We want a small collaborative robot arm for sewing plants that make garments and seat covers, sold through the firms that build their cells. It picks up a flat sewing template with the cloth in it, slides it into a pattern sewing machine and fetches it back, with the operator standing beside it and no fence. Plan for 4,000 a year. It carries 5 kg including the gripper, reaches 850 mm from the base axis, and every joint does 180°/s and a full turn each way. It should come back to a spot within 0.2 mm. The arm itself stays under 22 kg so that two fitters can hang it in a cell. It runs on our 48 V control box, about 200 W in ordinary work. The halls are full of lint and get wiped down, so IP54. ISO 10218-1 applies.

If power goes, the arm stays up: no more than 50 mm of drop at the tool from standstill, and a fitter must be able to free any joint by hand. It mustn't let go of the template when power or air fails. Templates are 2 mm thick, 300 by 400 mm, up to 1 kg, and lie flat on the table; you may shape their front edge and cut holes in them. The cell has air at 6 bar.

The tool face is ISO 9409-1-50-4-M6 with an eight-pole M8 connector. The foot takes four M8 screws and two 8 mm pins on a 132 mm circle. It stands in a 300 by 400 mm recess, 10 mm deep, in a table 22 mm thick; the recess floor and a 45 mm margin of table round it are ours too. The frame below takes six M6 screws. We're an ordinary robot builder: assembly hall, test bay and machine shop, with outside suppliers for castings, forgings, mouldings, sheet, extrusions, rubber, woodwork, boards, coatings and catalogue drives.

The designer's answer:

## What the shoulder has to carry

The worst case is the arm stretched out level. I set 425 mm from shoulder to elbow, 392 mm from elbow to wrist, and 95 mm on to the last joint. The tool axis is then 912 mm from the shoulder axis and 109 mm beside the base axis: √(912² + 109²) = 918 mm of reach. With the gripper's fingers on the table and the upper arm at its lower limit, 12° above level, it is still about 909 mm.

I estimate 3.7 kg for a large joint and 1.22 kg for a wrist joint. With wrist 1 tilted, the tool face itself gets 817 + √(95² + 82²) = 943 mm from the shoulder axis. Worst static torques, with the 5 kg centred at the tool face:

| Axis | Load | Joint, average / peak |
|---|---|---|
| Base | no gravity; 8 kg·m² to full speed in 0.3 s takes 84 N·m, plus the rotor's share | 108 / 150 N·m |
| Shoulder | payload 46, elbow joint 15, wrists and links 41: 102 N·m | 108 / 150 |
| Elbow | 43 N·m | 108 / 150 |
| Wrist 1 | 7.3 N·m | 11 / 28 |
| Wrist 2 | 49 N × 82 mm = 4 N·m | 11 / 28 |
| Wrist 3 | template and gripper, tool axis level: 3 N·m | 11 / 28 |

The shoulder is nearly used up. At full stretch only 48 N·m of its peak is left for acceleration.

## Two joint sizes, used three times each

| Choice | Taken | Alternative, and why it loses |
|---|---|---|
| Joint family | three large, three small | All large: 3 × 2.48 kg more at about 0.85 m adds 62 N·m, so the shoulder needs 164 of its 108 |
| Gear | strain wave, 101:1 at the output | Planetary: 3 arcmin of play is 0.8 mm at 918 mm, against 0.2 mm |
| Wires | through the hollow shafts | Loops outside catch on people and machines |
| Brake | star and pin | A friction brake needs its own length in every joint |
| Coupling | twist lock inside the barrel's outline | An outside flange adds about 18 mm to a 119 mm barrel |

The forearm steps 121.5 mm sideways at the elbow. The two arm tubes thus pass with 121.5 − 43 − 37.5 = 41 mm between them, and the wrist modules can be identical.

At 180°/s the motor turns at 30 × 101 = 3,030 rpm. The large one is good for 3,200 rpm and 1.4 N·m. Through the gear that is 141 N·m before losses, so 108 N·m leaves 24 % for friction. The small one gives 0.25 N·m, or 25 N·m before losses. The peaks of 150 and 28 N·m ask for more than that for a moment, which the motors have to prove. Crossed rollers in each gear unit carry the tilting load.

A magnetic encoder on each output reads 18 bits, or 0.022 mm at 918 mm. An optical one on the rotor serves the motor.

## Holding the arm when the power goes

A steel star sits on each rotor. A spring lifts a headed pin into its path, and a solenoid holds the pin down while there is power. Three arms on the large star catch the joint within 120°/101 = 1.2°, four on the small one within 0.9°. At the tool, shoulder, elbow and wrist 1 add up to 20 + 11 + 2 = 33 mm, plus slip.

A rigid stop at 3,030 rpm would break something, so the star is clamped between a wave washer and a snap ring and slips. For the large joint, 2 faces × 280 N × 0.12 × 22 mm × 101 gives about 150 N·m, above the 102 N·m it must hold. A fall from standstill then slips 20 × 102 / (150 − 102) = 43 mm at the shoulder and 5 mm at the other two, before gear friction. The solenoid's rear end is a release button, reached with the cap off.

On every drive board one processor switches the brake's supply and the other its return, so either can stop the joint.

## Couplings that tighten from the side

The upper tube's two flanges take plain screws from outside. At the other couplings hexagon screws are preset in one part; their heads pass keyholes in the other, and a twist of 11° or 14° locks them. An open spanner then tightens them through the gap. Ten M4 at 2.4 N·m give about 3 kN each: 30 kN × 0.15 × 50 mm = 225 N·m of friction, against 150. Eight M3 give 63 against 28. A radial screw enters the pilot and blocks untwisting. A slide ring and a rubber ring close the gap.

The upper tube is 86 × 3 mm. At 150 N·m its skimmed ends see 150,000 / 14,270 = 10.5 MPa, so stiffness matters more than strength: it bends by about 0.16 mm at the tool under 5 kg. Tubes are bonded over 28 mm laps and clocked by a dowel in a short notch.

## A full turn for wires and hose

Each joint's wire set runs straight through the output tube and is gripped only behind the joint and then on its output flange or in the next link. The full turn spreads over cut lengths of 138 to 540 mm.

The air hose stays outside. The wrist's wire bush has a 6 mm bore, and a 4 mm hose beside a 2.8 mm bundle doesn't fit. Four service loops of 520 to 810 mm let the joints turn.

## Getting under a flat template

Two 6 mm fingers slide on the table. Their noses are 2 mm thick with a 22° ramp, so the template's front edge must stand higher than that. Domed studs seat in its holes. Air-driven jaws clamp from above, and a beak on each enters a slot.

With the fingers 50 mm under, two cylinders of 70 N hold the edge down 40 mm behind the end of the fingers' flats: 5.6 N·m. The template asks for 1 kg × 9.81 × 0.16 m = 1.6 N·m. A bistable valve and a check valve keep the jaws shut without power or air, until the trapped air leaks off and the cylinders' springs open them.

## What each piece is made from

| Piece | Material | Process and what it asks |
|---|---|---|
| Joint housings, 12,000 a year of each size | aluminium A380 | die cast; draft, even walls, 0.6 mm stock on machined faces |
| Elbow bend | aluminium A356 | gravity die cast; a sand core, since a steel one can't leave the curved hollow |
| Arm tubes | aluminium 6063-T6 | extruded, ends trued |
| Base, tube ends, tool ring and flange, adapter | aluminium 6061-T6 | turned and drilled, slots milled |
| Output flanges | aluminium 7075-T6 | turned, keyholes milled |
| Motor shafts, rotor hubs | alloy steel 42CrMo4 | turned, tight seats |
| Brake stars | spring steel large, steel C45 small | blanked, hardened |
| Brake pins | tool steel O1 | turned |
| Output tubes; encoder hubs; brake springs | stainless steel 304; aluminium 6061-T6; stainless steel 304 | parted and ground; turned; coiled |
| Circuit boards | FR4 | placed and soldered |
| Mounting and rear plates | aluminium 5052-H32 | stamped flat |
| Caps | PP | moulded, 2.5° draft |
| Slide rings; flat rings; gaskets | PTFE; rubber NBR; foam | turned from tube; moulded; die-cut |
| Table plate; table margin | aluminium 6061-T6; MDF | milled; routed |
| Gripper beam, jaws, fingers | aluminium 6061-T6 | milled |

Gears, motors, bearings, encoders, solenoids, cylinders and valves are bought.

## Building and opening it

Each joint is built and wired on the bench: stator, gear, pin, rotor, output flange, mounting plate, board, encoder, rear plate. The arm then grows from the table outward. Wires are fed into the next link before each twist; caps, gripper and hose come last. For service, a cap comes off on three or four screws, and a joint leaves at its couplings.

## Check against the brief

| Target | Verdict |
|---|---|
| 5 kg | Not shown. With the load's centre 70 mm from the tool face, 49 N × 0.07 m adds at most 3.4 N·m: the shoulder then carries up to 105 of 108 N·m and wrist 1 10.7 of 11, both on estimated masses. The parts have to be weighed and the sums redone before release; further out, wrist 1 passes its 11 N·m |
| 850 mm | Met: 909 mm with the fingers on the table |
| 180°/s | Motor speed met, 3,030 of 3,200 rpm. To be tested at full stretch with 5 kg: 102 N·m × 3.14 rad/s = 320 W before losses, and the feed gives 48 V × 6 A = 288 W, more only for seconds |
| Full turn each way | Missed at the shoulder, where the upper arm meets the table just below level, and at the elbow: about ±160° before the arm meets itself. The control must therefore stop the upper arm 12° above level on either side, with 79 + 425 × sin 12° − 61 = 106 mm under the elbow joint, and the elbow at ±145°, with about 100 mm between the cap of wrist 2 and the upper arm: room for a hand. Both limits are settings of the control; the joints themselves, as in the model below, have no stops and turn on past them. Nearer the shoulder and the elbow the gaps are narrower, down to 37 mm under the upper arm; how hard a hand is pressed there is to be tested. In some wrist poses the wrist or gripper touches the arm; these must be barred. The shoulder is left with 156° in all and the elbow with 290°; is that enough for you? |
| 0.2 mm | To be tested |
| Under 22 kg | To be weighed; estimate 18.4 kg with cable |
| 48 V, 200 W | 48 V met; power to be tested |
| IP54, ISO 10218-1 | To be tested |
| Operator beside it, no fence | Not shown: at full speed and reach the base joint alone moves the tool at 3.14 rad/s × 0.918 m = 2.9 m/s, with 2 mm finger noses on it. The control's speed and force limits near people have to be worked out before release, and the contact forces then measured |
| 50 mm drop | Missed by the sum, and to be tested: 33 mm plus 48 mm of slip. A second pin and solenoid in each large joint, 60° round from the first, make it (63 + 15) / 2 + 3 = 42 mm. Stars that slip at 135 N·m instead of 150 add 10 mm at the shoulder, 10 × 102 / (135 − 102) = 31 instead of 21, so their slip torque has to be measured. The drive board has to be worked out for them: two coils pull in with 2 × 0.4 = 0.8 A, its 12 V supply gives 0.6 A, and it has a socket for one. The model below has no second pins, jaw springs, hose couplings or swivelling hose holds yet; all four hold up its release, and so do the limits of shoulder and elbow until the control keeps them |
| Free by hand | The pin can be pressed down once the cap is off, and in a large joint the second one with it; the effort to turn the gear backwards is to be tested |
| Flat templates picked up | To be tested; their front edge must be bent up by more than 2 mm |
| Template held | Clamping met, 5.6 against 1.6 N·m; missed after air failure, once the trapped air has leaked off; how soon is to be tested. Springs must close the jaws and air open them, each spring with well over 1.6 / (2 × 0.04) = 20 N, which may take larger cylinders |
| Tool face, foot, recess, frame | Met: four M6 and a 6 mm pin on a 50 mm circle, with an eight-pole M8 connector; four M8 and two 8 mm pins on 132 mm; 300 × 400 mm, 10 mm deep in 12 + 10 = 22 mm of table, with a 45 mm margin; six M6 threads underneath |
| 4,000 a year | Processes suit it; not costed |

Weak spots that remain: the air hose's loops stand out and can catch, which the wires avoid. Beside an operator each loop needs a self-closing coupling that pulls apart before it hurts; its pull has to be tested. Near the ends of travel the hose bends to 6 to 9 mm at its holds, where it should have 20; holds that swivel with it have to be tried. The large star is meant for rare stops at full speed, not daily ones, and needs a strike test. The elbow casting should be sectioned when the first ones are poured.

design.py (build123d, millimetres) builds the pieces and their assembly, and ends with product, the parts list, where each made piece names the folder of its shop programs. Part 1 of 3:

FILE: design.py
"""Six-axis collaborative arm, 5 kg and 850 mm, on its table plate, with a template gripper."""

import functools
import math
from collections import defaultdict
from types import SimpleNamespace as Sizes

from build123d import *


# Axes
SHOULDER_HEIGHT, UPPER_ARM, FOREARM = 89.2, 425, 392.25
WRIST_OFFSET, WRIST_LENGTH, TOOL_LENGTH = 109.15, 94.65, 82.3
HEADING, UPPER_ARM_RISE, FOREARM_RISE, GRIPPER_HEADING = -14, 74.5, -52.5, -4
RATIO, TRAVEL, SPEED = 101, 360, 180

# Joint modules: z runs from the output face to the cap, x toward the side port. Pairs of z are from and to.
LARGE = Sizes(
    name="Large", radius=59.5, lip=8.5, port_r=58, port_z=68, port_x=68, rim_z=108.5,
    cap_top=136, cap_tilt=8, cap_wall=2.4, crown=(10, 13), posts={30: 20, 135: 12, 225: 12, 330: 20}, post_r=50,
    screw=4, coupling_n=10, coupling_r=50, coupling_length=12, twist=11, flange=3.5,
    wall=2.2, port_wall=2, window=(26, 48), pilot_r=44, lock_screw=18, boss=(11, 8.5), guard=22,
    gear=25, gear_r=55, gear_z=(17, 39), gear_n=12, gear_screw_r=51, gear_screw=30, brim=3,
    spline_r=42.5, spline_z=(5, 15), spline_screw_r=38.5, spline_screw=12, pitch_r=31.8,
    bearing=("6805", 25, 37, 7), tube_bearing=("6702", 15, 21, 4), tube_bore=12, shaft_bore=18, cam_bore=28, press=0.04, web=3.2,
    stator_r=42.5, stator_z=(51, 64), gap_r=31.5, winding=5.5, stator_rim=2.2, rotor_bore=51,
    star_bore=40, star=1.2, arms=3, arm=(26, 3), star_ring=(28, 22), wave=2.5, washer=(50, 0.6, 4), clutch=(3.65, 280), clip=(37.5, 1.75), hub_seat=61, disc_bore=32, disc_r=32,
    brake="Large brake", pin_r=49.5, pin_angle=90, pin_d=6, pin_hole=21, pin_boss=12, spring=Sizes(outer=5.4, wire=0.35, coils=6),
    solenoid=(10, 12, 30), armature=5, push=(1.4, 3), neck=8, p_clip=(23.5, 0), tie=(46.5, 21),
    post=20, plate=4, board_r=54.5, board_flat=47, ring_r=22, rear_r=34, head_angle=205, reader_angle=180, lead_angle=270,
    sockets={"J1": (37, -8, 90), "J2": (37, 8, 90), "J3": (30, -32, 90), "J4": (30, 32, 90), "J5": (0, -38, 0), "J6": (16, 40, 0),
             "J7": (-37, -20, 90), "J8": (-39, -4, 90)}, capacitors=[(-15, -38), (15, -38), (-25, -27), (25, -21)], pad=(0, -26, 27, 11), bundle=3.2,
    amps=6, rated=108, peak=150)
SMALL = Sizes(
    name="Small", radius=38, lip=7, port_r=37.5, port_z=47.5, port_x=WRIST_LENGTH - 47.5, rim_z=77,
    cap_top=101.5, cap_tilt=0, cap_wall=2, crown=(7, 9), posts={60: 6, 180: 6, 300: 6}, post_r=30,
    screw=3, coupling_n=8, coupling_r=31.5, coupling_length=8, twist=14, flange=2.5,
    wall=2.2, port_wall=2, window=(19, 33), pilot_r=27, lock_screw=14, boss=(7.5, 7.5), guard=19,
    gear=14, gear_r=35, gear_z=(12.5, 27.5), gear_n=8, gear_screw_r=32, gear_screw=20, brim=2,
    spline_r=25, spline_z=(4, 10), spline_screw_r=22, spline_screw=10, pitch_r=17.8,
    bearing=("6802", 15, 24, 5), tube_bearing=("6700", 10, 15, 3), tube_bore=8, shaft_bore=11, cam_bore=17, press=0.03, web=2.6,
    stator_r=25, stator_z=(37, 45), gap_r=17.5, winding=4, stator_rim=1.6, rotor_bore=26,
    star_bore=20, star=1.5, arms=4, arm=(5, 2.5), star_ring=(14, 3), wave=2, washer=(28, 0.4, 3), clutch=(2.75, 90), clip=(19, 1.2), hub_seat=48, disc_bore=14, disc_r=20,
    brake="Brake", pin_r=29, pin_angle=135, pin_d=4, pin_hole=15.5, pin_boss=7, spring=Sizes(outer=3.6, wire=0.25, coils=8),
    solenoid=(9, 12, 24), armature=4, push=(0.9, 2), neck=3.6, p_clip=(16, 90), tie=(19.5, 24),
    post=18, plate=3, board_r=34, board_flat=27.5, ring_r=14.5, rear_r=23, head_angle=212, reader_angle=180, lead_angle=270,
    sockets={"J1": (21.5, -5, 90), "J2": (21.5, 5, 90), "J3": (22, -14, 90), "J4": (22, 14, 90), "J5": (0, -23, 0), "J6": (-5, 26, 0),
             "J7": (-15.5, -19.5, 0), "J8": (-22, -9.5, 90)}, capacitors=[(5, 27), (-4.5, 18.8)], pad=(0, -13.5, 18, 10), bundle=2.8,
    amps=3, rated=11, peak=28)
RIM_SLANT, BEAD, CAP_DRAFT, CAP_FLOOR = 20, (1.8, 3), 2.5, 2
GASKET, CAP_LEDGE, RIM_DROP = 3, 0.8, 1.35  # the foam is squeezed by a third between the cap's ledge and the housing's rim
PILOT, PILOT_PLAY, SEAT_PLAY, RING_STRETCH, RING_LIP = 5.5, 0.05, 0.04, 0.02, 0.25
GEAR_PLAY, CLOSE_PLAY = 0.004, 0.012  # on the radius: the reducer's two H6 pilots; the encoder scales and the output tube
RING_GROOVE = (0.8, 0.3)  # round the middle of the flat rings
STOCK, DRAFT = 0.6, 2.5  # machining stock and core draft of the die castings
BOARD, BOARD_GAP, BOARD_POST, REAR_PLATE, STUD = 1.6, 4, 16, 2, 20
PIN_HEAD, PIN_CLEAR, PIN_STROKE, SPRING_FITTED, SPRING_FREE, STAR_TURN = 2, 0.7, 2.7, 5.5, 11, 45  # brake
STAR_HOLE, STAR_HOLE_R, STAR_RELIEF, STAR_PAD = 7, 31, 0.5, 3  # the large star: the hole in each arm, the bore's relief and the pads left in it
GUARD, GUARD_GAP, DECK_TRACK = 1.6, 1.2, 20  # the wall between the star and the port's wires, and the width of the faced deck
SPLINE_SEAT, SET_SCREW_ANGLE, SET_SCREW_Z, TUBE_FLAT = -1, 162, -3.8, (6, 0.3)
THERMAL_PAD = 3.5  # the transistors, 1 high, squeeze it to 3
SOLENOID_SCREWS, HEAD, HEAD_SCREWS = 8.4, (9, 18, 4.5), 13
COIL_OHMS, HOLD_DUTY, HOT_FORCE = 30, 0.45, 0.63  # the brake solenoids; HOT_FORCE is what a coil at 85 C keeps of its push
POLE_Z, POLE_SLOPE, ARMATURE_PLAY, ROD_R, ROD_COLLAR = 7.5, 2, 0.1, 1, (1.25, 0.5)  # their conical pole; the push rod, and its collar's radius and length
LINE_PITCH = 0.03 * math.pi  # of both code discs, under the one type of read head
GUIDE_WALL, NECK_WALL, P_CLIP, CABLE_TIE = 1, 1, (6.5, 2, 6), (1.8, 0.9, 3.4)  # the P-clip's reach, legs and width; the tie's width, thickness and head
for j in (LARGE, SMALL):
    j.deck = j.stator_z[1]
    j.star_z = j.deck + 7
    j.plate_z = j.deck + j.post
    j.disc_z = j.plate_z - 6
    j.board_z = j.plate_z + j.plate + BOARD_GAP
    j.rear_z = j.board_z + BOARD + BOARD_POST
    j.ring_z = j.rear_z - 7
    j.slide_r = j.gear_r + 1.1
    j.star_r = j.pin_r - j.pin_d / 2 - 0.4
    j.lines = round(math.tau * (j.disc_r - 2) / LINE_PITCH)
    j.grip_z = j.rear_z + REAR_PLATE + 1.2 + j.neck - CABLE_TIE[2] / 2
    j.pin_length = j.star_z - PIN_CLEAR - (j.deck - j.pin_hole + SPRING_FITTED)

# Base and links
RECESS, RECESS_CORNER, CABLE_HOLE, AIR_INLET = (300, 400, 10), 15, (-17, -160), (-125, 5)
PLATE_LAP, PLATE_PLAY, EDGE_BREAK = 20, 0.4, 0.5  # how far the plate reaches under the table top, and its play in the rebate
TABLE = (RECESS[0] + 2 * PLATE_LAP, RECESS[1] + 2 * PLATE_LAP, 12)
TOP_MARGIN = 45
TOP_SCREW, TOP_SCREW_SET, TOP_SCREW_PITCH = (3.5, 19), 12, 170  # No. 6 x 3/4 from below into the table top: size, distance from the recess, and pitch
TABLE_LEVEL = TABLE[2] + RECESS[2]
TABLE_BUSH = (11, 16)  # bore and hole
HOSE, BUSH_HOLE = 4, 10
HOSE_CLIP, HOSE_CLIPS = Sizes(pad=14, thick=1.5, eye=5), [(90, 60), (-115, 30)]  # angle and z on the backs of the base and shoulder housings
INLET_ELBOW = Sizes(body=10.5, height=12, reach=18.5, bore=2.5)
BASE_R, BASE_BOLT_R, BASE_SEAT, BASE_FLOOR, CABLE_Z = 74.5, 66, 7, 3, 10
CABLE, BASE_WELL, BASE_LEDGE, CLAMP_AT, CLAMP_SCREW, EARTH_AT, EARTH_STACK = 7, 21, 4.5, -35, 11, (-30, -12), (1.2, 2)
CABLE_SPOT, DOWEL_SLOT = (12, 57.5), 1  # the cable hole's spot face and its radius
BASE_HEIGHT = SHOULDER_HEIGHT - LARGE.port_z
UPPER_TUBE, TUBE_FLANGE = (86, 3), 5
FOREARM_TUBE, COLLAR, FOREARM_END = (75, 2.5), 4, 9.5
SLEEVE, BOND, SKIM = 28, 0.05, 0.3  # bonded lap inside the tubes, its glue line, and the cut that trues their bores
KEY, KEY_PROUD, KEY_SET, KEYWAY = (3, 6), 0.9, 4, (3.02, 1.1, 9)  # the dowel that clocks each lap: its height, its distance from the shoulder, and its notch
CLIP_Z, CLIP_STEM, CLIP_HOLE, CLIP_EYE = 22, 25, 4, 3  # wire clips in the tubes' ends
BEND_RISE = LARGE.port_x + WRIST_LENGTH - WRIST_OFFSET
BEND_REACH, BEND_MOUTH = 66, 41
BEND_WALL, BEND_RING, BEND_SOCKET, BEND_KEYWAY = 4, 12, (34, 18), KEY_SET + KEY[0]
BEND_ROWS = [((58, 0), (-58, 0)), ((58, 3), (-57.5, 10)), ((58.3, 6), (-46, 44)), ((59, 9), (-20, 74)), ((60, 11), (12, 90)),
             ((62, 12), (42, 94.5)), ((BEND_REACH, BEND_RISE - BEND_MOUTH), (BEND_REACH, BEND_RISE + BEND_MOUTH))]  # x, z at the throat and at the back
UPPER_TUBE_LENGTH = UPPER_ARM - 2 * (LARGE.port_x + TUBE_FLANGE)
FOREARM_TUBE_LENGTH = FOREARM - BEND_REACH - COLLAR - FOREARM_END - SMALL.port_x

# Tool face: ISO 9409-1-50-4-M6
TOOL_FACE, TOOL_RING, TOOL_SPIGOT, TOOL_RECESS, TOOL_BOLT_R = TOOL_LENGTH - SMALL.port_z, 10, (63, 6.5), (31.5, 6.5), 25
TOOL_SOCKET_Z, TOOL_PINS = -16, ["AI0", "AI1", "DI1", "DI0", "+24V", "DO1", "DO0", "GND"]
TOOL_WELL, TOOL_SINK = (30.5, 10.5), 7  # the step under the centring recess, and the countersunk mouths of the five holes
TOOL_DOWEL, TOOL_DOWEL_R, TOOL_DOWEL_ANGLES = (4, 10), 33, (100, -100)  # between ring and flange: they carry the torque, and fit one way only
TOOL_FLOOR, TOOL_BOARD_R, TOOL_BOARD_FLAT, TOOL_BOARD_SCREWS, TOOL_BOARD_GAP = -22, 25.5, 17, [(0, 20), (0, -20)], 3

# Gripper: the origin is the middle of the tool face, z up, x toward the template
ADAPTER, BEAM_HEIGHT = (70, 9), 40
BEAM_BACK, BEAM_FRONT, BEAM_HALF, BEAM_CORNER = -38, 42, 120, (24, 90)
BEAM_WALL, BEAM_ROOF, BEAM_POCKET = 3, 4, 98
CYLINDER, CYLINDER_Y, CYLINDER_SCREWS, JAW_STROKE = (28, 25, 59), 107.5, (-17, -30), 6
HOSE_ENTRY, PORT_PLUGS = (18, -45), [(-11, 16), (-11, 43)]
JAW_BACK, JAW_FRONT, JAW_WIDTH, JAW_HEIGHT, JAW_SHOULDER, JAW_SCREWS = -16, 29, 24, 13, (18, 8), 16
BEAK = Sizes(width=14, top=2, thick=7, knee=59, reach=82, slope=25, tip=7, drop=2)  # from the cylinder's axis and the jaw's seat; drop: under the sole
FINGER, FINGER_WIDTH, FINGER_ARC, FINGER_EDGE = 6, 26, [(2, 90), (50, 110), (101, 106)], 2
FINGER_POSTS, FINGER_STUDS = [(15, 103), (33, 109)], [(87, 112), (99, 108)]
NOSE, RAMP_ANGLE, FINGER_SINK = 2, 22, (9.4, 0.2)  # the last: the countersink and the head's depth in it
VALVE, VALVE_AT, VALVE_SCREWS, LEAD_HOLE, CHECK_VALVE = (18, 60, 22), (2, 62), 24, (-22, -72), (8, 20)
BEAM_TOP = -ADAPTER[1]
BEAM_FOOT = BEAM_TOP - BEAM_HEIGHT
JAW_TOP = BEAM_FOOT - 6
FINGER_TOP = JAW_TOP - JAW_HEIGHT - JAW_STROKE

PITCH = {2: 0.4, 2.5: 0.45, 3: 0.5, 4: 0.7, 5: 0.8, 6: 1, 8: 1.25}
CLEARANCE = {2: 2.4, 3: 3.4, 4: 4.5, 6: 6.6}
CAP_HEAD = {2: (3.8, 1.5), 2.5: (4.5, 2), 3: (5.5, 2.5), 4: (7, 3), 6: (10, 5), 8: (13, 6)}  # diameter, key
HEX_HEAD = {3: (5.5, 2), 4: (7, 2.8)}  # across flats, height
WASHER = {3: (3.2, 7, 0.5), 4: (4.3, 9, 0.8)}
UP, DOWN = (Align.CENTER, Align.CENTER, Align.MIN), (Align.CENTER, Align.CENTER, Align.MAX)


# ---------------------------------------------------------------- features

def polar(r, angle, *z):
    return (r * math.cos(math.radians(angle)), r * math.sin(math.radians(angle)), *z)


def spaced(n):
    """Angles of n screws that straddle the x axis."""
    return [(k + 0.5) * 360 / n for k in range(n)]


def bolt_circle(r, n):
    return [polar(r, a) for a in spaced(n)]


def chamfered(corners):
    """A half section from corners (r, z), or (r, z, chamfer)."""
    out = []
    for before, corner, after in zip(corners[-1:] + corners, corners, corners[1:] + corners[:1]):
        here = corner[:2]
        out += [tuple(a + (b - a) * corner[2] / math.dist(here, other[:2]) for a, b in zip(here, other)) for other in (before, after)] if corner[2:] else [here]
    return out


def half_section(corners):
    with BuildSketch(Plane.XZ) as sketch:
        Polygon(*chamfered(corners), align=None)
    return sketch.sketch


def ring_section(inner, outer, z0, z1, *edge):
    return [(inner, z0, *edge), (outer, z0, *edge), (outer, z1, *edge), (inner, z1, *edge)]


def above(z):
    return Plane.XY.offset(z)


def below(z):
    return Plane((0, 0, z), x_dir=(1, 0, 0), z_dir=(0, 0, -1))


def beside(r, z, angle=0):
    return Plane(polar(r, angle, z), x_dir=(0, 0, 1), z_dir=polar(1, angle, 0))


def holes(face, points, d, depth, reamed=False):
    return Sizes(face=face, points=points, d=d, depth=depth, thread=None, reamed=reamed)


def tapped(face, points, size, length, depth=None, pitch=None):
    pitch = pitch or PITCH[size]
    return Sizes(face=face, points=points, d=round(size - pitch, 2), depth=depth or length + 2 * pitch, thread=size, pitch=pitch, length=length, reamed=False)


def drill(patterns):
    """Cuts named hole patterns into the part that is being built."""
    for h in patterns.values():
        with BuildPart(mode=Mode.PRIVATE) as hole:
            Cylinder(h.d / 2, h.depth, align=DOWN)
            if h.thread:
                Cylinder(h.thread / 2, h.length, align=DOWN)
        add([h.face.location * Pos(*p) * hole.part for p in h.points], mode=Mode.SUBTRACT)


def threads(patterns):
    return [{"male": False, "d": h.thread, "pitch": h.pitch, "from": h.face.from_local_coords((*p, 0)), "to": h.face.from_local_coords((*p, -h.length))}
            for h in patterns.values() if h.thread for p in h.points]


def turned(corners, patterns=None):
    with BuildPart() as piece:
        revolve(half_section(corners), Axis.Z)
        drill(patterns or {})
    return piece.part


def spokes(face, angles, inner, outer, width, height, draft=DRAFT):
    """Radial ribs or bosses that stand on a face, with their sizes at the top."""
    grow = height * math.tan(math.radians(draft))
    with BuildPart() as spoke:
        with BuildSketch(), Locations(((inner + outer) / 2, 0)):
            RectangleRounded(outer - inner + 2 * grow, width + 2 * grow, width / 4 + grow)
        extrude(amount=height, taper=draft)
    return [face.location * Rot(0, 0, a) * spoke.part for a in angles]


def keyholes(j):
    """Twist-lock slots: head and washer pass the round end, the shank stops in the narrow one."""
    with BuildSketch() as sketch:
        for a in spaced(j.coupling_n):
            SlotArc(Edge.make_circle(j.coupling_r, start_angle=a, end_angle=a + j.twist), CLEARANCE[j.screw])
            with Locations(polar(j.coupling_r, a + j.twist)):
                Circle(WASHER[j.screw][1] / 2 + 0.25)
    return sketch.sketch


def coupling_holes(j, face):
    return tapped(face, bolt_circle(j.coupling_r, j.coupling_n), j.screw, j.coupling_length - j.flange + 0.4)


def grease_hole(j, face):
    return tapped(face, [(0, 0)], 3, j.port_r - j.pilot_r + 1.2)


def lock_hole(j, depth):
    """In a pilot, for the tip of the grease screw, which clocks the coupling and keeps it from twisting open"""
    return holes(beside(j.pilot_r, -GREASE_SET), [(0, 0)], 3.05, depth)


GREASE_SET, GREASE_SEAT = 3, 0.4  # the grease screw's distance from the coupling face, and the depth of its spot face


# ---------------------------------------------------------------- joint housing

def rim_plane(j, lift=0):
    return Plane((0, 0, j.rim_z + lift), x_dir=Vector(1, 0, 0).rotate(Axis.Y, -RIM_SLANT), z_dir=Vector(0, 0, 1).rotate(Axis.Y, -RIM_SLANT))


def seat_plane(j, lift=0):
    """The housing's edge under the cap's skirt, on which the gasket lies."""
    return rim_plane(j, lift - RIM_DROP)


def port_saddle(j, count=32):
    """The side port: round at its face, and flowing into the barrel along curves that are tangent to both."""
    barrel, rails = j.radius - 0.12, []
    for k in range(count):
        high, side = polar(1, 180 - 360 * k / count)
        reach = (j.port_z - j.lip - 0.3 if high < 0 else j.port_r + 2.2) * (abs(high) ** 2.7 + abs(side) ** 2.7) ** (-1 / 2.7)
        normal = Vector(polar(1, 90 * side * (0.72 + 0.28 * side**2), 0))
        start = Vector(j.port_x - 1, j.port_r * side, j.port_z + j.port_r * high)
        corner = Vector(math.sqrt(barrel**2 - start.Y**2), start.Y, start.Z)
        end = normal * barrel + Vector(0, 0, j.port_z + reach * high)
        back = corner - end - normal * (corner - end).dot(normal)
        poles = [start, start + (corner - start) * 0.7, end + back * 0.7, end]
        rails.append([sum((p * (math.comb(3, n) * (i / 8) ** n * (1 - i / 8) ** (3 - n)) for n, p in enumerate(poles)), Vector()) for i in range(9)])

    def hoop(points):
        return Wire([Edge.make_spline(list(points), periodic=True, parameters=list(range(count + 1)))])

    hoops = [hoop(points) for points in zip(*rails)]
    face, root = (hoop(Vector(x, r[0].Y * f, j.port_z + (r[0].Z - j.port_z) * f) for r in rails) for x, f in ((j.port_x + STOCK, 1), (-10, 0.5)))
    skins = [Shell.make_loft([face, hoops[0]], True), Shell.make_loft(hoops), Shell.make_loft([hoops[-1], root], True)]
    return Solid(Shell([Face(face), *(f for skin in skins for f in skin.faces()), Face(root)])).fix()


@functools.cache
def housing_skin(name):
    j = MODULES[name]
    with BuildPart() as skin:
        with Locations((0, 0, j.lip - STOCK)):
            Cylinder(j.radius, j.cap_top, align=UP, rotation=(0, 0, 180))
        add(port_saddle(j))
        split(bisect_by=seat_plane(j, STOCK), keep=Keep.BOTTOM)
    return skin.part


MODULES = {j.name: j for j in (LARGE, SMALL)}


def gear_room(j):
    """The cored room for the gear unit and the shaft's rear bearing"""
    mouth, seat, bore, width = j.lip - STOCK, j.gear_z[1] - STOCK, j.bearing[2] / 2, j.bearing[3]
    return turned([(0, mouth - 1), (j.gear_r + 0.1, mouth - 1), (j.gear_r - 0.4, j.gear_z[0]), (j.gear_r - 1.2, seat, 0.8), (bore - 0.4, seat),
                   (bore - 0.8, seat + width), (0, seat + width)])


def motor_room(j):
    """The cored room behind the web, with bearing boss, stator sleeve, screw bosses and wire guard"""
    floor, top, deck = j.gear_z[1] + j.web, j.rim_z + 0.4 * j.radius, j.deck + STOCK
    bore, boss, inside = j.bearing[2] / 2, j.gear_z[1] + j.bearing[3] + 1.8, j.radius - j.wall
    ledge = j.stator_r - j.stator_rim + 0.7
    with BuildPart() as room:
        revolve(half_section([
            (0, boss - 1.8 - STOCK), (bore - 1.7, boss - 1.8 - STOCK), (bore - 1.5, boss), (bore + 3, boss, 0.6), (bore + 3.4, floor, 0.8),
            (ledge - 0.4, floor, 0.8), (ledge, j.stator_z[0] + STOCK), (j.stator_r - 0.85, j.stator_z[0] + STOCK), (j.stator_r - 0.3, deck),
            (j.stator_r + 2.8, deck), (j.stator_r + 3.6, floor, 1), (inside - 1.1, floor, 0.8), (inside, top), (0, top)]), Axis.Z)
        add(spokes(above(floor - 1), spaced(j.gear_n), j.stator_r + 1, j.radius, 2 * j.screw - 1, 2 * j.screw + 2.5, 1.2), mode=Mode.SUBTRACT)
        for angles, width in ((j.posts, 5.4), ([j.pin_angle], j.pin_boss)):
            add(spokes(above(floor - 1), angles, j.stator_r + 1, j.radius, width, deck - floor + 1, 1.2), mode=Mode.SUBTRACT)
        face = j.star_r + GUARD_GAP
        for inner, outer, wide, z in ((face, face + GUARD, j.guard, j.star_z + j.star + 2), (j.stator_r + 0.4, face + 1, j.guard - 1, deck)):
            with BuildSketch(below(z)), Locations(((inner + outer) / 2, 0)):
                RectangleRounded(outer - inner, wide, 0.7)
            extrude(amount=z - floor + 1, taper=-1.2, mode=Mode.SUBTRACT)
        with BuildSketch(below(deck + 1)), Locations((face - 6, 0)):  # a channel keeps the guard's root as thin as the sleeve
            RectangleRounded(10, j.guard - 4, 1.5)
        extrude(amount=deck + 1 - floor, taper=1.2)
        if j is LARGE:
            with Locations(polar(j.pin_r, j.pin_angle, deck)):
                Cone(j.pin_d / 2 - 1.1, j.pin_d / 2 - 0.5, j.pin_hole - 2, align=DOWN)
    return room.part


def port_room(j):
    """The ribbed hollow of the side port, and the window through which the wires reach the board."""
    floor, mouth = 0.44 * j.radius, j.port_x + STOCK
    foot, ribs = beside(floor - 1, j.port_z), j.port_x - PILOT - 1 - floor + 1
    wide, high = j.window
    with BuildPart() as room:
        with BuildSketch(beside(mouth + 1, j.port_z)):
            Circle(j.port_r - j.port_wall)
        extrude(amount=floor - mouth - 1, taper=0.8)
        add(spokes(foot, spaced(j.coupling_n), wide / 2, j.port_r, 2, ribs, 1.8), mode=Mode.SUBTRACT)
        add(spokes(foot, [0, *spaced(j.coupling_n)], j.pilot_r - 0.4, j.port_r + 2, j.screw + 3, mouth - floor + 1, 0.8), mode=Mode.SUBTRACT)
        with BuildSketch(foot), Locations(((high - wide) / 2, 0)):
            SlotOverall(high + 7, wide + 7)
        extrude(amount=ribs, taper=1.8, mode=Mode.SUBTRACT)
        Cylinder(j.radius, j.cap_top, align=UP, rotation=(0, 0, 180), mode=Mode.SUBTRACT)
        with BuildSketch(beside(j.port_x - 1, j.port_z)), Locations(((high - wide) / 2, 0)):
            SlotOverall(high, wide)
        extrude(amount=j.star_r + 4.4 - j.port_x + 1, taper=DRAFT)
    return room.part


def gear_seat_section(j):
    seat, bore = j.gear_z[1], j.bearing[2] / 2
    return [(0, 0), (j.slide_r + 0.15, 0), (j.slide_r + 0.15, j.gear_z[0] + 1), (j.gear_r + 0.5, j.gear_z[0] + 1), (j.gear_r + GEAR_PLAY, j.gear_z[0] + 1.5),
            (j.gear_r + GEAR_PLAY, seat), (bore + 0.4, seat), (bore, seat + 0.4), (bore, seat + j.bearing[3]), (0, seat + j.bearing[3])]


def housing_holes(j):
    return {"gear screws": tapped(below(j.gear_z[1]), bolt_circle(j.gear_screw_r, j.gear_n), j.screw, j.gear_screw - j.gear_z[1] + j.gear_z[0] + 1.1),
            "coupling screws": coupling_holes(j, beside(j.port_x, j.port_z)),
            "grease screw": grease_hole(j, Plane((j.port_x - GREASE_SET, 0, j.port_z + j.port_r - GREASE_SEAT))),
            "standoffs": tapped(above(j.deck), [polar(j.post_r, a) for a in j.posts], 3, 7),
            "brake pin": holes(above(j.deck), [polar(j.pin_r, j.pin_angle)], j.pin_d, j.pin_hole, reamed=True)}


def deck_track(j):
    """The middle line of the faced deck, which stops short of the wire guard."""
    r = j.radius - j.wall - 1.4 - DECK_TRACK / 2
    gap = math.degrees(math.asin(((j.guard + DECK_TRACK) / 2 + 1) / r))
    return Edge.make_circle(r, start_angle=gap, end_angle=360 - gap)


def make_housing(j):
    with BuildPart() as housing:
        add(housing_skin(j.name))
        for face in (seat_plane(j), beside(j.port_x, 0), below(j.lip)):
            split(bisect_by=face, keep=Keep.BOTTOM)
        drill(housing_holes(j))
        for room in (gear_room(j), motor_room(j), port_room(j)):
            add(room, mode=Mode.SUBTRACT)
        with Locations(beside(j.port_x, j.port_z)):
            add(turned([(0, -PILOT - 0.5), (j.pilot_r, -PILOT - 0.5), (j.pilot_r, -0.5), (j.pilot_r + 1, 0.5), (0, 0.5)]), mode=Mode.SUBTRACT)
        revolve(half_section(gear_seat_section(j)), Axis.Z, mode=Mode.SUBTRACT)
        revolve(half_section([(0, j.stator_z[0]), (j.stator_r, j.stator_z[0]), (j.stator_r, j.deck - 0.5), (j.stator_r + 1.5, j.deck + 1), (0, j.deck + 1)]),
                Axis.Z, mode=Mode.SUBTRACT)
        with BuildSketch(above(j.deck)):
            SlotArc(deck_track(j), DECK_TRACK)
        extrude(amount=2, dir=(0, 0, 1), mode=Mode.SUBTRACT)
        with Locations(housing_holes(j)["grease screw"].face):
            Cylinder(4, 6, align=UP, mode=Mode.SUBTRACT)
    return housing.part


# ---------------------------------------------------------------- cap and seals

def cap_hoop(near, far):
    """A slanted section, round seen along z, through (x, z) over the port and (x, z) opposite."""
    a, b = Vector(near[0], 0, near[1]), Vector(far[0], 0, far[1])
    with BuildSketch(Plane((a + b) / 2, x_dir=a - b, z_dir=(a - b).cross(Vector(0, 1, 0)))) as hoop:
        Ellipse((a - b).length / 2, (a.X - b.X) / 2)
    return hoop.sketch


def rim_hoop(j, r, lift):
    rise = r * math.tan(math.radians(RIM_SLANT))
    return cap_hoop((r, j.rim_z + lift + rise), (-r, j.rim_z + lift - rise))


def cap_dome(j, inset=0):
    """The cap above its rim, or a body inset from it."""
    sides = []
    for way, crown in zip((1, -1), j.crown):
        foot = j.rim_z + way * j.radius * math.tan(math.radians(RIM_SLANT))
        knee = j.cap_top + way * (j.radius - crown) * math.tan(math.radians(j.cap_tilt)) - crown
        centre = j.radius - crown - (knee - foot) * math.tan(math.radians(CAP_DRAFT))
        arc = [polar(crown - inset, 4 + k * (84 + min(way, 0) * j.cap_tilt) / 5) for k in range(6)]
        sides.append([(way * (centre + x), knee + z) for x, z in arc])
    hoops = [cap_hoop(near, far) for near, far in zip(*sides)]
    with BuildPart() as dome:
        loft([rim_hoop(j, j.radius - inset, 0), hoops[0]])
        loft(hoops)
    return dome.part


def cap_seats(j):
    """Where the cap rests on its standoffs."""
    return [Pos(polar(j.post_r, a, j.rear_z + REAR_PLATE + post)) * Rot(0, 0, a) for a, post in j.posts.items()]


def screw_notch(width, z):
    with BuildPart() as notch:
        with BuildSketch(above(z + 20)), Locations((8, 0)):
            SlotCenterToCenter(16, width + 1.4)
        extrude(amount=-20, taper=2)
    return notch.part


def cap_outside(j):
    proud, skirt = BEAD
    with BuildPart() as panels:  # two raised label fields on the tall side
        add(spokes(above(j.rim_z - 30), [157, 203], j.radius - 8, j.radius + 8, 0.4 * j.radius, 40 - 0.1 * j.radius))
        add(cap_dome(j, -0.4), mode=Mode.INTERSECT)
    with BuildPart() as cap:
        add(cap_dome(j))
        if j is SMALL:
            add(panels.part)
        loft([rim_hoop(j, j.radius + proud, -skirt), rim_hoop(j, j.radius + proud - 0.2, 2), rim_hoop(j, j.radius - 0.6, 3.4)], ruled=True)
        add([seat * screw_notch(7, CAP_FLOOR) for seat in cap_seats(j)], mode=Mode.SUBTRACT)
    return cap.part


def cap_inside(j):
    with BuildPart() as room:
        add(cap_dome(j, j.cap_wall))
        add([seat * screw_notch(10.5, 0) for seat in cap_seats(j)], mode=Mode.SUBTRACT)
        loft([rim_hoop(j, j.radius + 0.55, -BEAD[1] - 1), rim_hoop(j, j.radius + 0.4, CAP_LEDGE)])
        with Locations(*[seat * Pos(0, 0, -1) for seat in cap_seats(j)]):
            Cylinder(CLEARANCE[3] / 2, CAP_FLOOR + 1, align=UP)
    return room.part


def make_cap(j):
    with BuildPart() as cap:
        add(cap_outside(j))
        add(cap_inside(j), mode=Mode.SUBTRACT)
    return cap.part


def make_gasket(j):
    stretch = 1 / math.cos(math.radians(RIM_SLANT))
    with BuildPart() as gasket:
        with BuildSketch():
            Ellipse(j.radius * stretch, j.radius)
            Ellipse((j.radius - 0.2 - GASKET) * stretch, j.radius - 0.2 - GASKET, mode=Mode.SUBTRACT)
        extrude(amount=GASKET)
    return gasket.part


def slide_ring_section(j):
    return ring_section(j.gear_r + 0.3, j.slide_r, j.flange + 0.1, j.gear_z[0] - 3)


def make_slide_ring(j):
    return turned(slide_ring_section(j))


def make_flat_ring(j):
    """As moulded: it is stretched over the slide ring, and its two greased lips wipe flange and housing"""
    bore, low, tip = (1 - RING_STRETCH) * j.slide_r, j.flange + 0.3, j.flange - RING_LIP
    side = [(bore, low), (bore + 0.6, low), (bore + 0.9, tip), (bore + 1.3, tip), (bore + 1.4, low), (bore + j.radius + 0.3 - j.slide_r, low)]
    outside, middle = side[-1][0], (j.flange + j.lip) / 2
    side += [(outside, middle - RING_GROOVE[0] / 2), (outside - RING_GROOVE[1], middle - 0.1)]
    return turned(side + [(r, j.flange + j.lip - z) for r, z in side[::-1]])


# ---------------------------------------------------------------- output, rotor and brake

def output_flange_section(j):
    face, tube, (boss_r, boss) = j.spline_z[0], j.tube_bearing[1] / 2, j.boss
    bore, floor = j.bearing[2] / 2, j.spline_z[0] - j.bearing[3] - 0.3  # the front bearing finds its own depth
    return [(j.tube_bore / 2, -boss, 0.6), (boss_r, -boss, 0.5), (boss_r, -PILOT), (j.pilot_r - PILOT_PLAY, -PILOT, 0.5), (j.pilot_r - PILOT_PLAY, 0),
            (j.port_r, 0, 0.3), (j.port_r, j.flange, 0.3), (j.pilot_r, j.flange), (j.pilot_r, face + 1.5), (j.spline_r + GEAR_PLAY, face + 1.5, 0.4),
            (j.spline_r + GEAR_PLAY, face), (bore, face, 0.4), (bore, floor), (bore - 1.5, floor), (bore - 1.5, floor - 0.5), (tube, floor - 0.5, 0.4),
            (tube, 1 - boss), (j.tube_bore / 2, 1 - boss)]


def output_flange_holes(j):
    circle, way = bolt_circle(j.spline_screw_r, j.gear_n), j.pitch_r - 2.5
    return {"spline screws": holes(below(-PILOT), circle, CLEARANCE[j.screw], PILOT + j.spline_z[0]),
            "counterbores": holes(below(-PILOT), circle, 2 * j.screw, PILOT + SPLINE_SEAT),
            "lock": lock_hole(j, 5),
            "P-clip": tapped(below(-PILOT), [polar(j.p_clip[0], -j.p_clip[1])], 3, 5),
            "grease outlet": holes(above(j.spline_z[0]), [(way, 0)], 2, j.spline_z[0] + GREASE_SET),
            "grease way": holes(beside(j.pilot_r, -GREASE_SET), [(0, 0)], 1.8, j.pilot_r - way)}


def make_output_flange(j):
    with BuildPart() as flange:
        revolve(half_section(output_flange_section(j)), Axis.Z)
        extrude(keyholes(j), j.flange, dir=(0, 0, 1), mode=Mode.SUBTRACT)
        drill(output_flange_holes(j))
    return flange.part


def output_tube_section(j):
    return ring_section(j.tube_bore / 2, j.tube_bearing[1] / 2 - CLOSE_PLAY, 1 - j.boss[1], j.ring_z + 2, 0.3)


def make_output_tube(j):
    """A slip fit in its rear bearing, with a flat for the encoder hub's set screw"""
    with BuildPart() as tube:
        revolve(half_section(output_tube_section(j)), Axis.Z)
        with Locations(beside(j.tube_bearing[1] / 2 - TUBE_FLAT[1], j.ring_z + SET_SCREW_Z)):
            Box(TUBE_FLAT[0], j.tube_bore, 1, align=UP, mode=Mode.SUBTRACT)
    return tube.part


def motor_shaft_section(j):
    """Two journals, the wave generator's seat and the rotor hub's seat, all tight"""
    journal, width, bore, cam = j.bearing[1] / 2 + 0.005, j.bearing[3], j.shaft_bore / 2, (j.cam_bore + j.press) / 2
    front, collar, rear, seat = j.spline_z[0], j.spline_z[1] + 0.5, j.gear_z[1], (j.bearing[1] - 1 + j.press) / 2
    return [(bore, front - width, 0.3), (journal, front - width, 0.4), (journal, front), (cam, front, 0.3), (cam, collar), (j.cam_bore / 2 + 1.5, collar),
            (j.cam_bore / 2 + 1.5, collar + 6), (j.cam_bore / 2, collar + 7.5), (j.cam_bore / 2, rear), (journal, rear), (journal, rear + width - 0.5, 0.2),
            (seat, rear + width - 0.5), (seat, j.deck + 2, 0.4), (bore, j.deck + 2, 0.3)]


def make_motor_shaft(j):
    return turned(motor_shaft_section(j))


def clip_groove(j):
    return j.clip[0] / 2, j.star_z + j.star - 0.1, j.star_z + j.star + j.clip[1]


def rotor_hub_section(j):
    """Carries the magnet ring, the brake star and the code disc"""
    bore, nose, magnets, seat = j.bearing[1] / 2 - 0.5, j.gear_z[1] + j.bearing[3], j.rotor_bore / 2 - SEAT_PLAY, j.star_bore / 2 - 0.1
    groove, low, high = clip_groove(j)
    disc, hollow = j.disc_bore / 2 - CLOSE_PLAY, j.disc_bore / 2 - 1.25
    return [(bore, nose, 0.4), (bore + 1.9, nose), (bore + 1.9, j.stator_z[0] - 2), (magnets, j.stator_z[0] - 2, 0.5), (magnets, j.deck + 2),
            (j.rotor_bore / 2 + 1.5, j.deck + 2), (j.rotor_bore / 2 + 1.5, j.star_z - j.wave, 0.3), (seat, j.star_z - j.wave), (seat, low), (groove, low), (groove, high),
            (seat, high), (seat, j.disc_z, 0.3), (disc, j.disc_z), (disc, j.disc_z + 1.5, 0.3), (hollow, j.disc_z + 1.5), (hollow, j.hub_seat), (bore, j.hub_seat)]


def make_rotor_hub(j):
    return turned(rotor_hub_section(j))


def star_openings(j):
    """One arm's hole, and the relief of the bore from its pad to the next."""
    bore, pitch = j.star_bore / 2, 360 / j.arms
    pad = math.degrees(STAR_PAD / 2 / bore)
    with BuildSketch() as openings:
        with BuildLine():
            relief = CenterArc((0, 0), bore + STAR_RELIEF, 2.5 * pad, pitch - 5 * pad)
            Polyline(relief @ 1, polar(bore - 0.1, pitch - pad), (0, 0), polar(bore - 0.1, pad), relief @ 0)
        make_face()
        fillet(openings.vertices().filter_by(lambda v: Vector(v).length > bore), 8)
        with Locations((STAR_HOLE_R, 0)):
            Circle(STAR_HOLE / 2)
    return openings.sketch


def make_brake_star(j):
    """A ring with tapered arms. The large one has pierced arms and touches its hub only on a pad under each,
    so that arms and ring spring together when one meets the pin at full speed"""
    bore, (ring, blend), (root, tip) = j.star_bore / 2, j.star_ring, j.arm
    with BuildPart() as star:
        with BuildSketch() as outline:
            Circle(ring)
            with PolarLocations(0, j.arms):
                Polygon((bore, -root / 2), (j.star_r, -tip / 2), (j.star_r, tip / 2), (bore, root / 2), align=None)
            fillet(outline.vertices().filter_by(lambda v: Vector(v).length > ring + 1), 0.8)
            fillet(outline.vertices().filter_by(lambda v: Vector(v).length < ring + 1), blend)
            Circle(bore, mode=Mode.SUBTRACT)
            if j is LARGE:
                with PolarLocations(0, j.arms):
                    add(star_openings(j), mode=Mode.SUBTRACT)
        extrude(amount=j.star)
    return star.part


def brake_pin_section(j):
    shank, neck = j.pin_d / 2 - 0.03, j.pin_length - PIN_HEAD
    return [(0, 0), (shank, 0, 0.3), (shank, neck, 0.6), (j.pin_d, neck), (j.pin_d, j.pin_length, 0.2), (0, j.pin_length)]


def make_brake_pin(j):
    return turned(brake_pin_section(j))


def make_brake_spring(j):
    return turned(ring_section(j.spring.outer / 2 - j.spring.wire, j.spring.outer / 2, 0, SPRING_FITTED))


def encoder_hub_section(j):
    bore = j.tube_bearing[1] / 2
    spigot = bore + 2 - CLOSE_PLAY
    return [(bore, -6.5, 0.3), (bore + 4, -6.5, 0.3), (bore + 4, -1.5), (j.ring_r, -1.5), (j.ring_r, 0), (spigot, 0), (spigot, 2, 0.3), (bore, 2, 0.3)]


def encoder_hub_holes(j):
    return {"set screw": tapped(beside(j.tube_bearing[1] / 2 + 4, SET_SCREW_Z), [(0, 0)], 3, 5, depth=6)}


def make_encoder_hub(j):
    return turned(encoder_hub_section(j), encoder_hub_holes(j))


# ---------------------------------------------------------------- plates and boards

def pair(r, angle, apart):
    """Two screws side by side, at a radius and an angle."""
    return [tuple(Vector(r, way * apart / 2).rotate(Axis.Z, angle))[:2] for way in (1, -1)]


def deck_outline(j, solenoid=False):
    """A disc with a flat for the wires from the port and notches for the leads from below."""
    with BuildSketch() as outline:
        Circle(j.board_r)
        with Locations((j.board_flat + 10, 0)):
            Rectangle(20, 2 * j.window[0] - 12, mode=Mode.SUBTRACT)
        for angle, deep, wide in [(j.lead_angle, 0.15 * j.board_r, 9), (j.head_angle, 3.5, 6), *[(j.pin_angle, j.board_r - j.pin_r + 5.5, j.solenoid[1] + 2)] * solenoid]:
            with Locations(polar(j.board_r, angle)):
                RectangleRounded(2 * deep, wide, 1.5, rotation=angle, mode=Mode.SUBTRACT)
    return outline.sketch


def standoff_holes(j, thickness):
    return {"standoffs": holes(above(thickness), [polar(j.post_r, a) for a in j.posts], CLEARANCE[3], thickness + 0.5)}


def mounting_plate_holes(j):
    face, through = above(j.plate), j.plate + 1
    return {**standoff_holes(j, j.plate), "bearing": holes(face, [(0, 0)], j.tube_bearing[2], through, reamed=True),
            "push rod": holes(face, [polar(j.pin_r, j.pin_angle)], 3, through),
            "small screws": holes(face, pair(j.pin_r, j.pin_angle, SOLENOID_SCREWS) + pair(j.disc_r - 2, j.head_angle, HEAD_SCREWS), CLEARANCE[2], through)}


def make_mounting_plate(j):
    with BuildPart() as plate:
        extrude(deck_outline(j), j.plate)
        drill(mounting_plate_holes(j))
    return plate.part


def make_drive_board(j):
    with BuildPart() as board:
        extrude(deck_outline(j, solenoid=True), BOARD)
        Hole(j.tube_bearing[1] / 2 + 1)
        drill(standoff_holes(j, BOARD))
    return board.part


GROMMET_HOLE = 9


def make_rear_plate(j):
    with BuildPart() as plate:
        with BuildSketch() as outline:
            Circle(j.rear_r)
            for angle in (0, j.lead_angle):  # flats that leave the plugs free
                with Locations(polar(0.72 * j.rear_r + 10, angle)):
                    Rectangle(20, 2 * j.rear_r, rotation=angle, mode=Mode.SUBTRACT)
            for angle in j.posts:
                with Locations(polar(j.post_r / 2, angle)):
                    SlotCenterToCenter(j.post_r, 7.6, rotation=angle)
            Circle(GROMMET_HOLE / 2, mode=Mode.SUBTRACT)
            with Locations(*[polar(j.post_r, a) for a in j.posts]):
                Circle(CLEARANCE[3] / 2, mode=Mode.SUBTRACT)
            with Locations(*pair(j.ring_r - 1, j.reader_angle, HEAD_SCREWS)):
                Circle(CLEARANCE[2] / 2, mode=Mode.SUBTRACT)
        extrude(amount=REAR_PLATE)
    return plate.part


def make_tool_board():
    with BuildPart() as board:
        with BuildSketch():
            Circle(TOOL_BOARD_R)
            with Locations((TOOL_BOARD_FLAT + 10, 0)):
                Rectangle(20, 2 * TOOL_BOARD_R, mode=Mode.SUBTRACT)
            with Locations(*TOOL_BOARD_SCREWS):
                Circle(1.35, mode=Mode.SUBTRACT)
        extrude(amount=BOARD)
    return board.part


# ---------------------------------------------------------------- base and links

BASE_DOWELS = [(BASE_BOLT_R, 0), (-BASE_BOLT_R, 0)]
TOP_SCREWS = [(side * (RECESS[0] / 2 + TOP_SCREW_SET), k * TOP_SCREW_PITCH) for side in (1, -1) for k in (-1, 0, 1)]
TOP_HOLES = {"pilots": holes(below(TABLE[2]), TOP_SCREWS, 2.4, TOP_SCREW[1] - TABLE[2])}
TABLE_HOLES = {"base screws": tapped(above(TABLE[2]), bolt_circle(BASE_BOLT_R, 4), 8, TABLE[2] + 2.5),
               "dowels": holes(above(TABLE[2]), BASE_DOWELS, 8, TABLE[2] + 2, reamed=True),
               "cable": holes(above(TABLE[2]), [CABLE_HOLE], TABLE_BUSH[1], TABLE[2] + 1),
               "air": tapped(above(TABLE[2]), [AIR_INLET], 5, TABLE[2] + 2),  # the cell's supply screws in from below
               "top screws": holes(below(0), TOP_SCREWS, 4, TABLE[2] + 0.2),
               "frame screws": tapped(below(0), [(x, y) for x in (-130, 130) for y in (-180, 0, 180)], 6, 7.5)}


def recess_outline(margin=0):
    with BuildSketch() as outline:
        RectangleRounded(RECESS[0] + 2 * margin, RECESS[1] + 2 * margin, RECESS_CORNER)
    return outline.sketch


def make_table_plate():
    """The floor of the recess in which the arm stands."""
    with BuildPart() as plate:
        extrude(recess_outline(PLATE_LAP), TABLE[2])
        chamfer(plate.edges().filter_by(Plane.XY), EDGE_BREAK)
        drill(TABLE_HOLES)
        with Locations(below(0)), Locations(*TOP_SCREWS):
            Cone(0, TOP_SCREW[0], TOP_SCREW[0], align=DOWN, mode=Mode.SUBTRACT)
    return plate.part


def make_table_top():
    """Its window is the wall of the recess. The plate's margin is screwed into a rebate in its underside"""
    with BuildPart() as top:
        extrude(recess_outline(TOP_MARGIN), TABLE_LEVEL)
        extrude(recess_outline(), TABLE_LEVEL, mode=Mode.SUBTRACT)
        chamfer(top.edges().group_by(Axis.Z)[-1], 2 * EDGE_BREAK)
        extrude(recess_outline(PLATE_LAP + PLATE_PLAY), TABLE[2], mode=Mode.SUBTRACT)
        drill(TOP_HOLES)
    return top.part


def dowel_slot(d, at):
    """Lies along the radius, so that its dowel only clocks the piece."""
    with BuildSketch() as slot, Locations(at):
        SlotCenterToCenter(DOWEL_SLOT, d, rotation=math.degrees(math.atan2(at[1], at[0])))
    return slot.sketch


BASE_SECTION = [(0, 0), (BASE_R, 0, 0.5), (BASE_R, 6), (LARGE.port_r + 3, 13), (LARGE.port_r, 15), (LARGE.port_r, BASE_HEIGHT, 0.3),
                (LARGE.pilot_r, BASE_HEIGHT, 0.5), (LARGE.pilot_r, BASE_LEDGE), (BASE_WELL, BASE_LEDGE, 0.8), (BASE_WELL, BASE_FLOOR), (0, BASE_FLOOR)]
BASE_HOLES = {"coupling screws": coupling_holes(LARGE, above(BASE_HEIGHT).rotated((0, 0, 90))),
              "screw seats": holes(above(16), bolt_circle(BASE_BOLT_R, 4), 15, 16 - BASE_SEAT),
              "base screws": holes(above(BASE_SEAT), bolt_circle(BASE_BOLT_R, 4), 8.5, BASE_SEAT + 1),
              "dowel": holes(below(0), BASE_DOWELS[:1], 8, 14, reamed=True),
              "spot face": holes(beside(BASE_R, CABLE_Z, -90), [(0, 0)], CABLE_SPOT[0], BASE_R - CABLE_SPOT[1]),
              "cable": holes(beside(CABLE_SPOT[1], CABLE_Z, -90), [(0, 0)], 10, CABLE_SPOT[1] - LARGE.pilot_r + 2),
              "clamp and earth": tapped(above(BASE_LEDGE), [(CLAMP_SCREW, CLAMP_AT), EARTH_AT], 4, BASE_LEDGE + 1.5),  # left bare
              "grease screw": grease_hole(LARGE, beside(LARGE.port_r, BASE_HEIGHT - GREASE_SET, 90))}


def make_base():
    with BuildPart() as base:
        revolve(half_section(BASE_SECTION), Axis.Z)
        drill(BASE_HOLES)
        extrude(dowel_slot(BASE_HOLES["dowel"].d, BASE_DOWELS[1]), BASE_HOLES["dowel"].depth, mode=Mode.SUBTRACT)
    return base.part


def tube_section(size, length):
    outer, inner = size[0] / 2, size[0] / 2 - size[1]
    end = [(inner, SLEEVE + 1.5), (inner + SKIM, SLEEVE + 1), (inner + SKIM, 0, 0.4), (outer, 0)]
    return end + [(r, length - z, *edge) for r, z, *edge in end[::-1]]


def keyway_floor(size):
    return size[0] / 2 - size[1] + SKIM + KEYWAY[1]


def keyway_spans(length):
    return [(0, KEYWAY[2]), (length - KEYWAY[2], length)]

def make_tube(size, length):
    """A short notch in each end clocks the piece that is bonded there; beyond the laps the wall is whole"""
    with BuildPart() as tube:
        revolve(half_section(tube_section(size, length)), Axis.Z)
        with Locations(*[(0, 0, start) for start, _ in keyway_spans(length)]):
            Box(keyway_floor(size), KEYWAY[0], KEYWAY[2], align=(Align.MIN, Align.CENTER, Align.MIN), mode=Mode.SUBTRACT)
    return tube.part


def key_hole(r, z):
    return holes(beside(r, z), [(0, 0)], *KEY, reamed=True)


def clip_hole(r):
    return holes(beside(r, CLIP_Z, 180), [(0, 0)], CLIP_HOLE, 5)


UPPER_SLEEVE, FOREARM_SLEEVE = (d / 2 - wall + SKIM - BOND for d, wall in (UPPER_TUBE, FOREARM_TUBE))
UPPER_BORE, FOREARM_BORE = 36.5, 32
TUBE_FLANGE_SECTION = [(UPPER_BORE, -PILOT, 0.5), (LARGE.pilot_r - PILOT_PLAY, -PILOT, 0.5), (LARGE.pilot_r - PILOT_PLAY, 0), (LARGE.port_r, 0, 0.3), (LARGE.port_r, TUBE_FLANGE, 0.8),
                       (UPPER_SLEEVE, TUBE_FLANGE), (UPPER_SLEEVE, TUBE_FLANGE + SLEEVE, 1), (UPPER_BORE, TUBE_FLANGE + SLEEVE, 0.5)]
TUBE_FLANGE_HOLES = {"flange screws": holes(below(0), bolt_circle(LARGE.coupling_r, LARGE.coupling_n), CLEARANCE[4], TUBE_FLANGE + 0.5),
                     "lock": lock_hole(LARGE, 8.5), "key": key_hole(UPPER_SLEEVE, TUBE_FLANGE + KEY_SET), "clip": clip_hole(UPPER_SLEEVE)}


def make_tube_flange():
    return turned(TUBE_FLANGE_SECTION, TUBE_FLANGE_HOLES)


def bend_body(inset=0):
    with BuildPart() as body:
        for throat, back in BEND_ROWS:
            a, b = Vector(throat[0], 0, throat[1]), Vector(back[0], 0, back[1])
            with BuildSketch(Plane((a + b) / 2, x_dir=a - b, z_dir=(a - b).cross(Vector(0, 1, 0)))):
                Circle((a - b).length / 2 - inset)
        loft()
    return body.part


BEND_END = beside(BEND_REACH, BEND_RISE)
BEND_HOLES = {"coupling screws": coupling_holes(LARGE, below(0).rotated((0, 0, -90))),
              "grease screw": grease_hole(LARGE, beside(LARGE.port_r - GREASE_SEAT, GREASE_SET, -90))}


def bend_room(stock=1.5):
    """The sand core's room: an even wall, a screw ring at the joint and a socket for the forearm"""
    bore, depth = BEND_SOCKET
    with BuildPart() as room:
        add(bend_body(BEND_WALL))
        revolve(half_section([(0, -1), (70, -1), (70, BEND_RING + 6), (LARGE.pilot_r - 3, BEND_RING), (0, BEND_RING)]), Axis.Z, mode=Mode.SUBTRACT)
        split(bisect_by=BEND_END.offset(-depth - 2), keep=Keep.BOTTOM)
        with Locations((0, 0, -20)):
            Cylinder(LARGE.pilot_r - stock, BEND_RING + 22, align=UP)
        with Locations(BEND_END.offset(20)):
            Cylinder(bore - stock, depth + 25, align=DOWN)
    return room.part


def bend_keyway():
    with BuildSketch() as slot, Locations((BEND_SOCKET[0], 0)):
        SlotCenterToCenter(2 * KEYWAY[1], KEYWAY[0])
    return slot.sketch


def make_elbow_bend():
    bore, depth = BEND_SOCKET
    with BuildPart() as bend:
        add(bend_body())
        add(bend_room(), mode=Mode.SUBTRACT)
        for face, r, deep in ((below(0), LARGE.pilot_r, PILOT + 1), (BEND_END, bore, depth + 0.5)):
            with Locations(face):
                Cylinder(r, deep, align=DOWN, mode=Mode.SUBTRACT)
                Cone(r, r + 0.5, 0.5, align=DOWN, mode=Mode.SUBTRACT)
        extrude(BEND_END * bend_keyway(), -BEND_KEYWAY, mode=Mode.SUBTRACT)
        with Locations(BEND_HOLES["grease screw"].face):
            Cylinder(4, 3, align=UP, mode=Mode.SUBTRACT)
        drill(BEND_HOLES)
    return bend.part


FOREARM_COLLAR_SECTION = [(31, -BEND_SOCKET[1], 0.5), (BEND_SOCKET[0] - BOND, -BEND_SOCKET[1], 1), (BEND_SOCKET[0] - BOND, 0), (BEND_MOUTH, 0, 0.3), (BEND_MOUTH, COLLAR, 2.5),
                          (FOREARM_SLEEVE, COLLAR), (FOREARM_SLEEVE, COLLAR + SLEEVE, 1), (31, COLLAR + SLEEVE, 0.5)]
FOREARM_COLLAR_HOLES = {"bend key": key_hole(BEND_SOCKET[0] - BOND, -KEY_SET), "tube key": key_hole(FOREARM_SLEEVE, COLLAR + KEY_SET)}
FOREARM_NECK, FOREARM_WEB = 25.5, 12  # the neck leaves room for the spanner's jaws round the coupling screws
FOREARM_END_SECTION = [(21, -PILOT, 0.5), (SMALL.pilot_r - PILOT_PLAY, -PILOT, 0.5), (SMALL.pilot_r - PILOT_PLAY, 0), (SMALL.port_r, 0, 0.3), (SMALL.port_r, SMALL.flange),
                       (FOREARM_NECK, SMALL.flange), (FOREARM_NECK, SMALL.lip), (SMALL.port_r, SMALL.lip), (SMALL.port_r, FOREARM_END, 0.3),
                       (FOREARM_SLEEVE, FOREARM_END), (FOREARM_SLEEVE, FOREARM_END + SLEEVE, 1), (FOREARM_BORE, FOREARM_END + SLEEVE, 0.5),
                       (FOREARM_BORE, FOREARM_WEB), (21, FOREARM_WEB, 0.5)]
FOREARM_END_HOLES = {"lock": lock_hole(SMALL, 7), "key": key_hole(FOREARM_SLEEVE, FOREARM_WEB + KEY_SET), "clip": clip_hole(FOREARM_SLEEVE)}
FOREARM_RING_WEB = 1.6
FOREARM_RING_SECTION = [(FOREARM_NECK + 0.1, 0), (SMALL.slide_r, 0), (SMALL.slide_r, SMALL.lip - SMALL.flange - 0.2), (SMALL.gear_r + 0.1, SMALL.lip - SMALL.flange - 0.2),
                        (SMALL.gear_r + 0.1, FOREARM_RING_WEB), (FOREARM_NECK + 0.1, FOREARM_RING_WEB)]


def make_forearm_collar():
    return turned(FOREARM_COLLAR_SECTION, FOREARM_COLLAR_HOLES)


def make_forearm_end():
    with BuildPart() as end:
        revolve(half_section(FOREARM_END_SECTION), Axis.Z)
        extrude(keyholes(SMALL), SMALL.flange, dir=(0, 0, 1), mode=Mode.SUBTRACT)
        drill(FOREARM_END_HOLES)
    return end.part


def make_forearm_slide_ring():
    """Goes round the neck once the screws are tight, and carries the flat ring. It is cut open with a knife at fitting, and drawn closed"""
    return turned(FOREARM_RING_SECTION)


# ---------------------------------------------------------------- tool flange

TOOL_PILOT = SMALL.pilot_r + 1.5
TOOL_DOWELS = [polar(TOOL_DOWEL_R, a) for a in TOOL_DOWEL_ANGLES]
TOOL_RING_SECTION = [(SMALL.pilot_r, -TOOL_RING - 2), (TOOL_PILOT - SEAT_PLAY, -TOOL_RING - 2, 0.4), (TOOL_PILOT - SEAT_PLAY, -TOOL_RING), (SMALL.port_r, -TOOL_RING, 0.3),
                     (SMALL.port_r, 0, 0.3), (SMALL.pilot_r, 0, 0.5)]
TOOL_RING_HOLES = {"coupling screws": coupling_holes(SMALL, above(0)),
                   "flange screws": holes(above(0), bolt_circle(SMALL.coupling_r + 0.5, 4), CLEARANCE[3], TOOL_RING + 0.5),
                   "counterbores": holes(above(0), bolt_circle(SMALL.coupling_r + 0.5, 4), 6, 4),
                   "ring dowel": holes(above(0), TOOL_DOWELS[:1], TOOL_DOWEL[0], TOOL_RING + 1.5, reamed=True),
                   "grease screw": grease_hole(SMALL, beside(SMALL.port_r, -GREASE_SET))}
TOOL_FLANGE_SECTION = [(4, TOOL_WELL[1] - TOOL_FACE), (TOOL_WELL[0] / 2, TOOL_WELL[1] - TOOL_FACE), (TOOL_WELL[0] / 2, TOOL_RECESS[1] - TOOL_FACE),
                       (TOOL_RECESS[0] / 2, TOOL_RECESS[1] - TOOL_FACE), (TOOL_RECESS[0] / 2, -TOOL_FACE, 0.5),
                       (TOOL_SPIGOT[0] / 2, -TOOL_FACE, 1), (TOOL_SPIGOT[0] / 2, TOOL_SPIGOT[1] - TOOL_FACE), (SMALL.port_r, TOOL_SPIGOT[1] - TOOL_FACE, 2.5),
                       (SMALL.port_r, -TOOL_RING, 0.3), (TOOL_PILOT, -TOOL_RING, 0.4), (TOOL_PILOT, -TOOL_RING - 2.3), (SMALL.pilot_r, -TOOL_RING - 2.3),
                       (SMALL.pilot_r, TOOL_FLOOR), (4, TOOL_FLOOR)]
TOOL_FLANGE_HOLES = {"tool screws": tapped(below(-TOOL_FACE), bolt_circle(TOOL_BOLT_R, 4), 6, 8.6, depth=10.3),
                     "dowel": holes(below(-TOOL_FACE), [(TOOL_BOLT_R, 0)], 6, 6.5, reamed=True),
                     "flange screws": tapped(above(-TOOL_RING), bolt_circle(SMALL.coupling_r + 0.5, 4), 3, 7),
                     "ring dowels": holes(above(-TOOL_RING), TOOL_DOWELS, TOOL_DOWEL[0], TOOL_DOWEL[1] / 2 + 0.5, reamed=True),
                     "board screws": tapped(above(TOOL_FLOOR), TOOL_BOARD_SCREWS, 2.5, 6.2),
                     "connector": tapped(beside(SMALL.port_r, TOOL_SOCKET_Z), [(0, 0)], 8, 12, pitch=0.5)}


def make_tool_ring():
    with BuildPart() as ring:
        revolve(half_section(TOOL_RING_SECTION), Axis.Z)
        drill(TOOL_RING_HOLES)
        extrude(dowel_slot(TOOL_DOWEL[0], TOOL_DOWELS[1]), -TOOL_RING, mode=Mode.SUBTRACT)
    return ring.part


def make_tool_flange():
    with BuildPart() as flange:
        revolve(half_section(TOOL_FLANGE_SECTION), Axis.Z)
        drill(TOOL_FLANGE_HOLES)
        with Locations(below(-TOOL_FACE)), Locations(*TOOL_FLANGE_HOLES["tool screws"].points, *TOOL_FLANGE_HOLES["dowel"].points):
            Cone(0, TOOL_SINK / 2, TOOL_SINK / 2, align=DOWN, mode=Mode.SUBTRACT)
    return flange.part


# ---------------------------------------------------------------- gripper

ADAPTER_SPIGOT = TOOL_RECESS[0] / 2 - 0.025
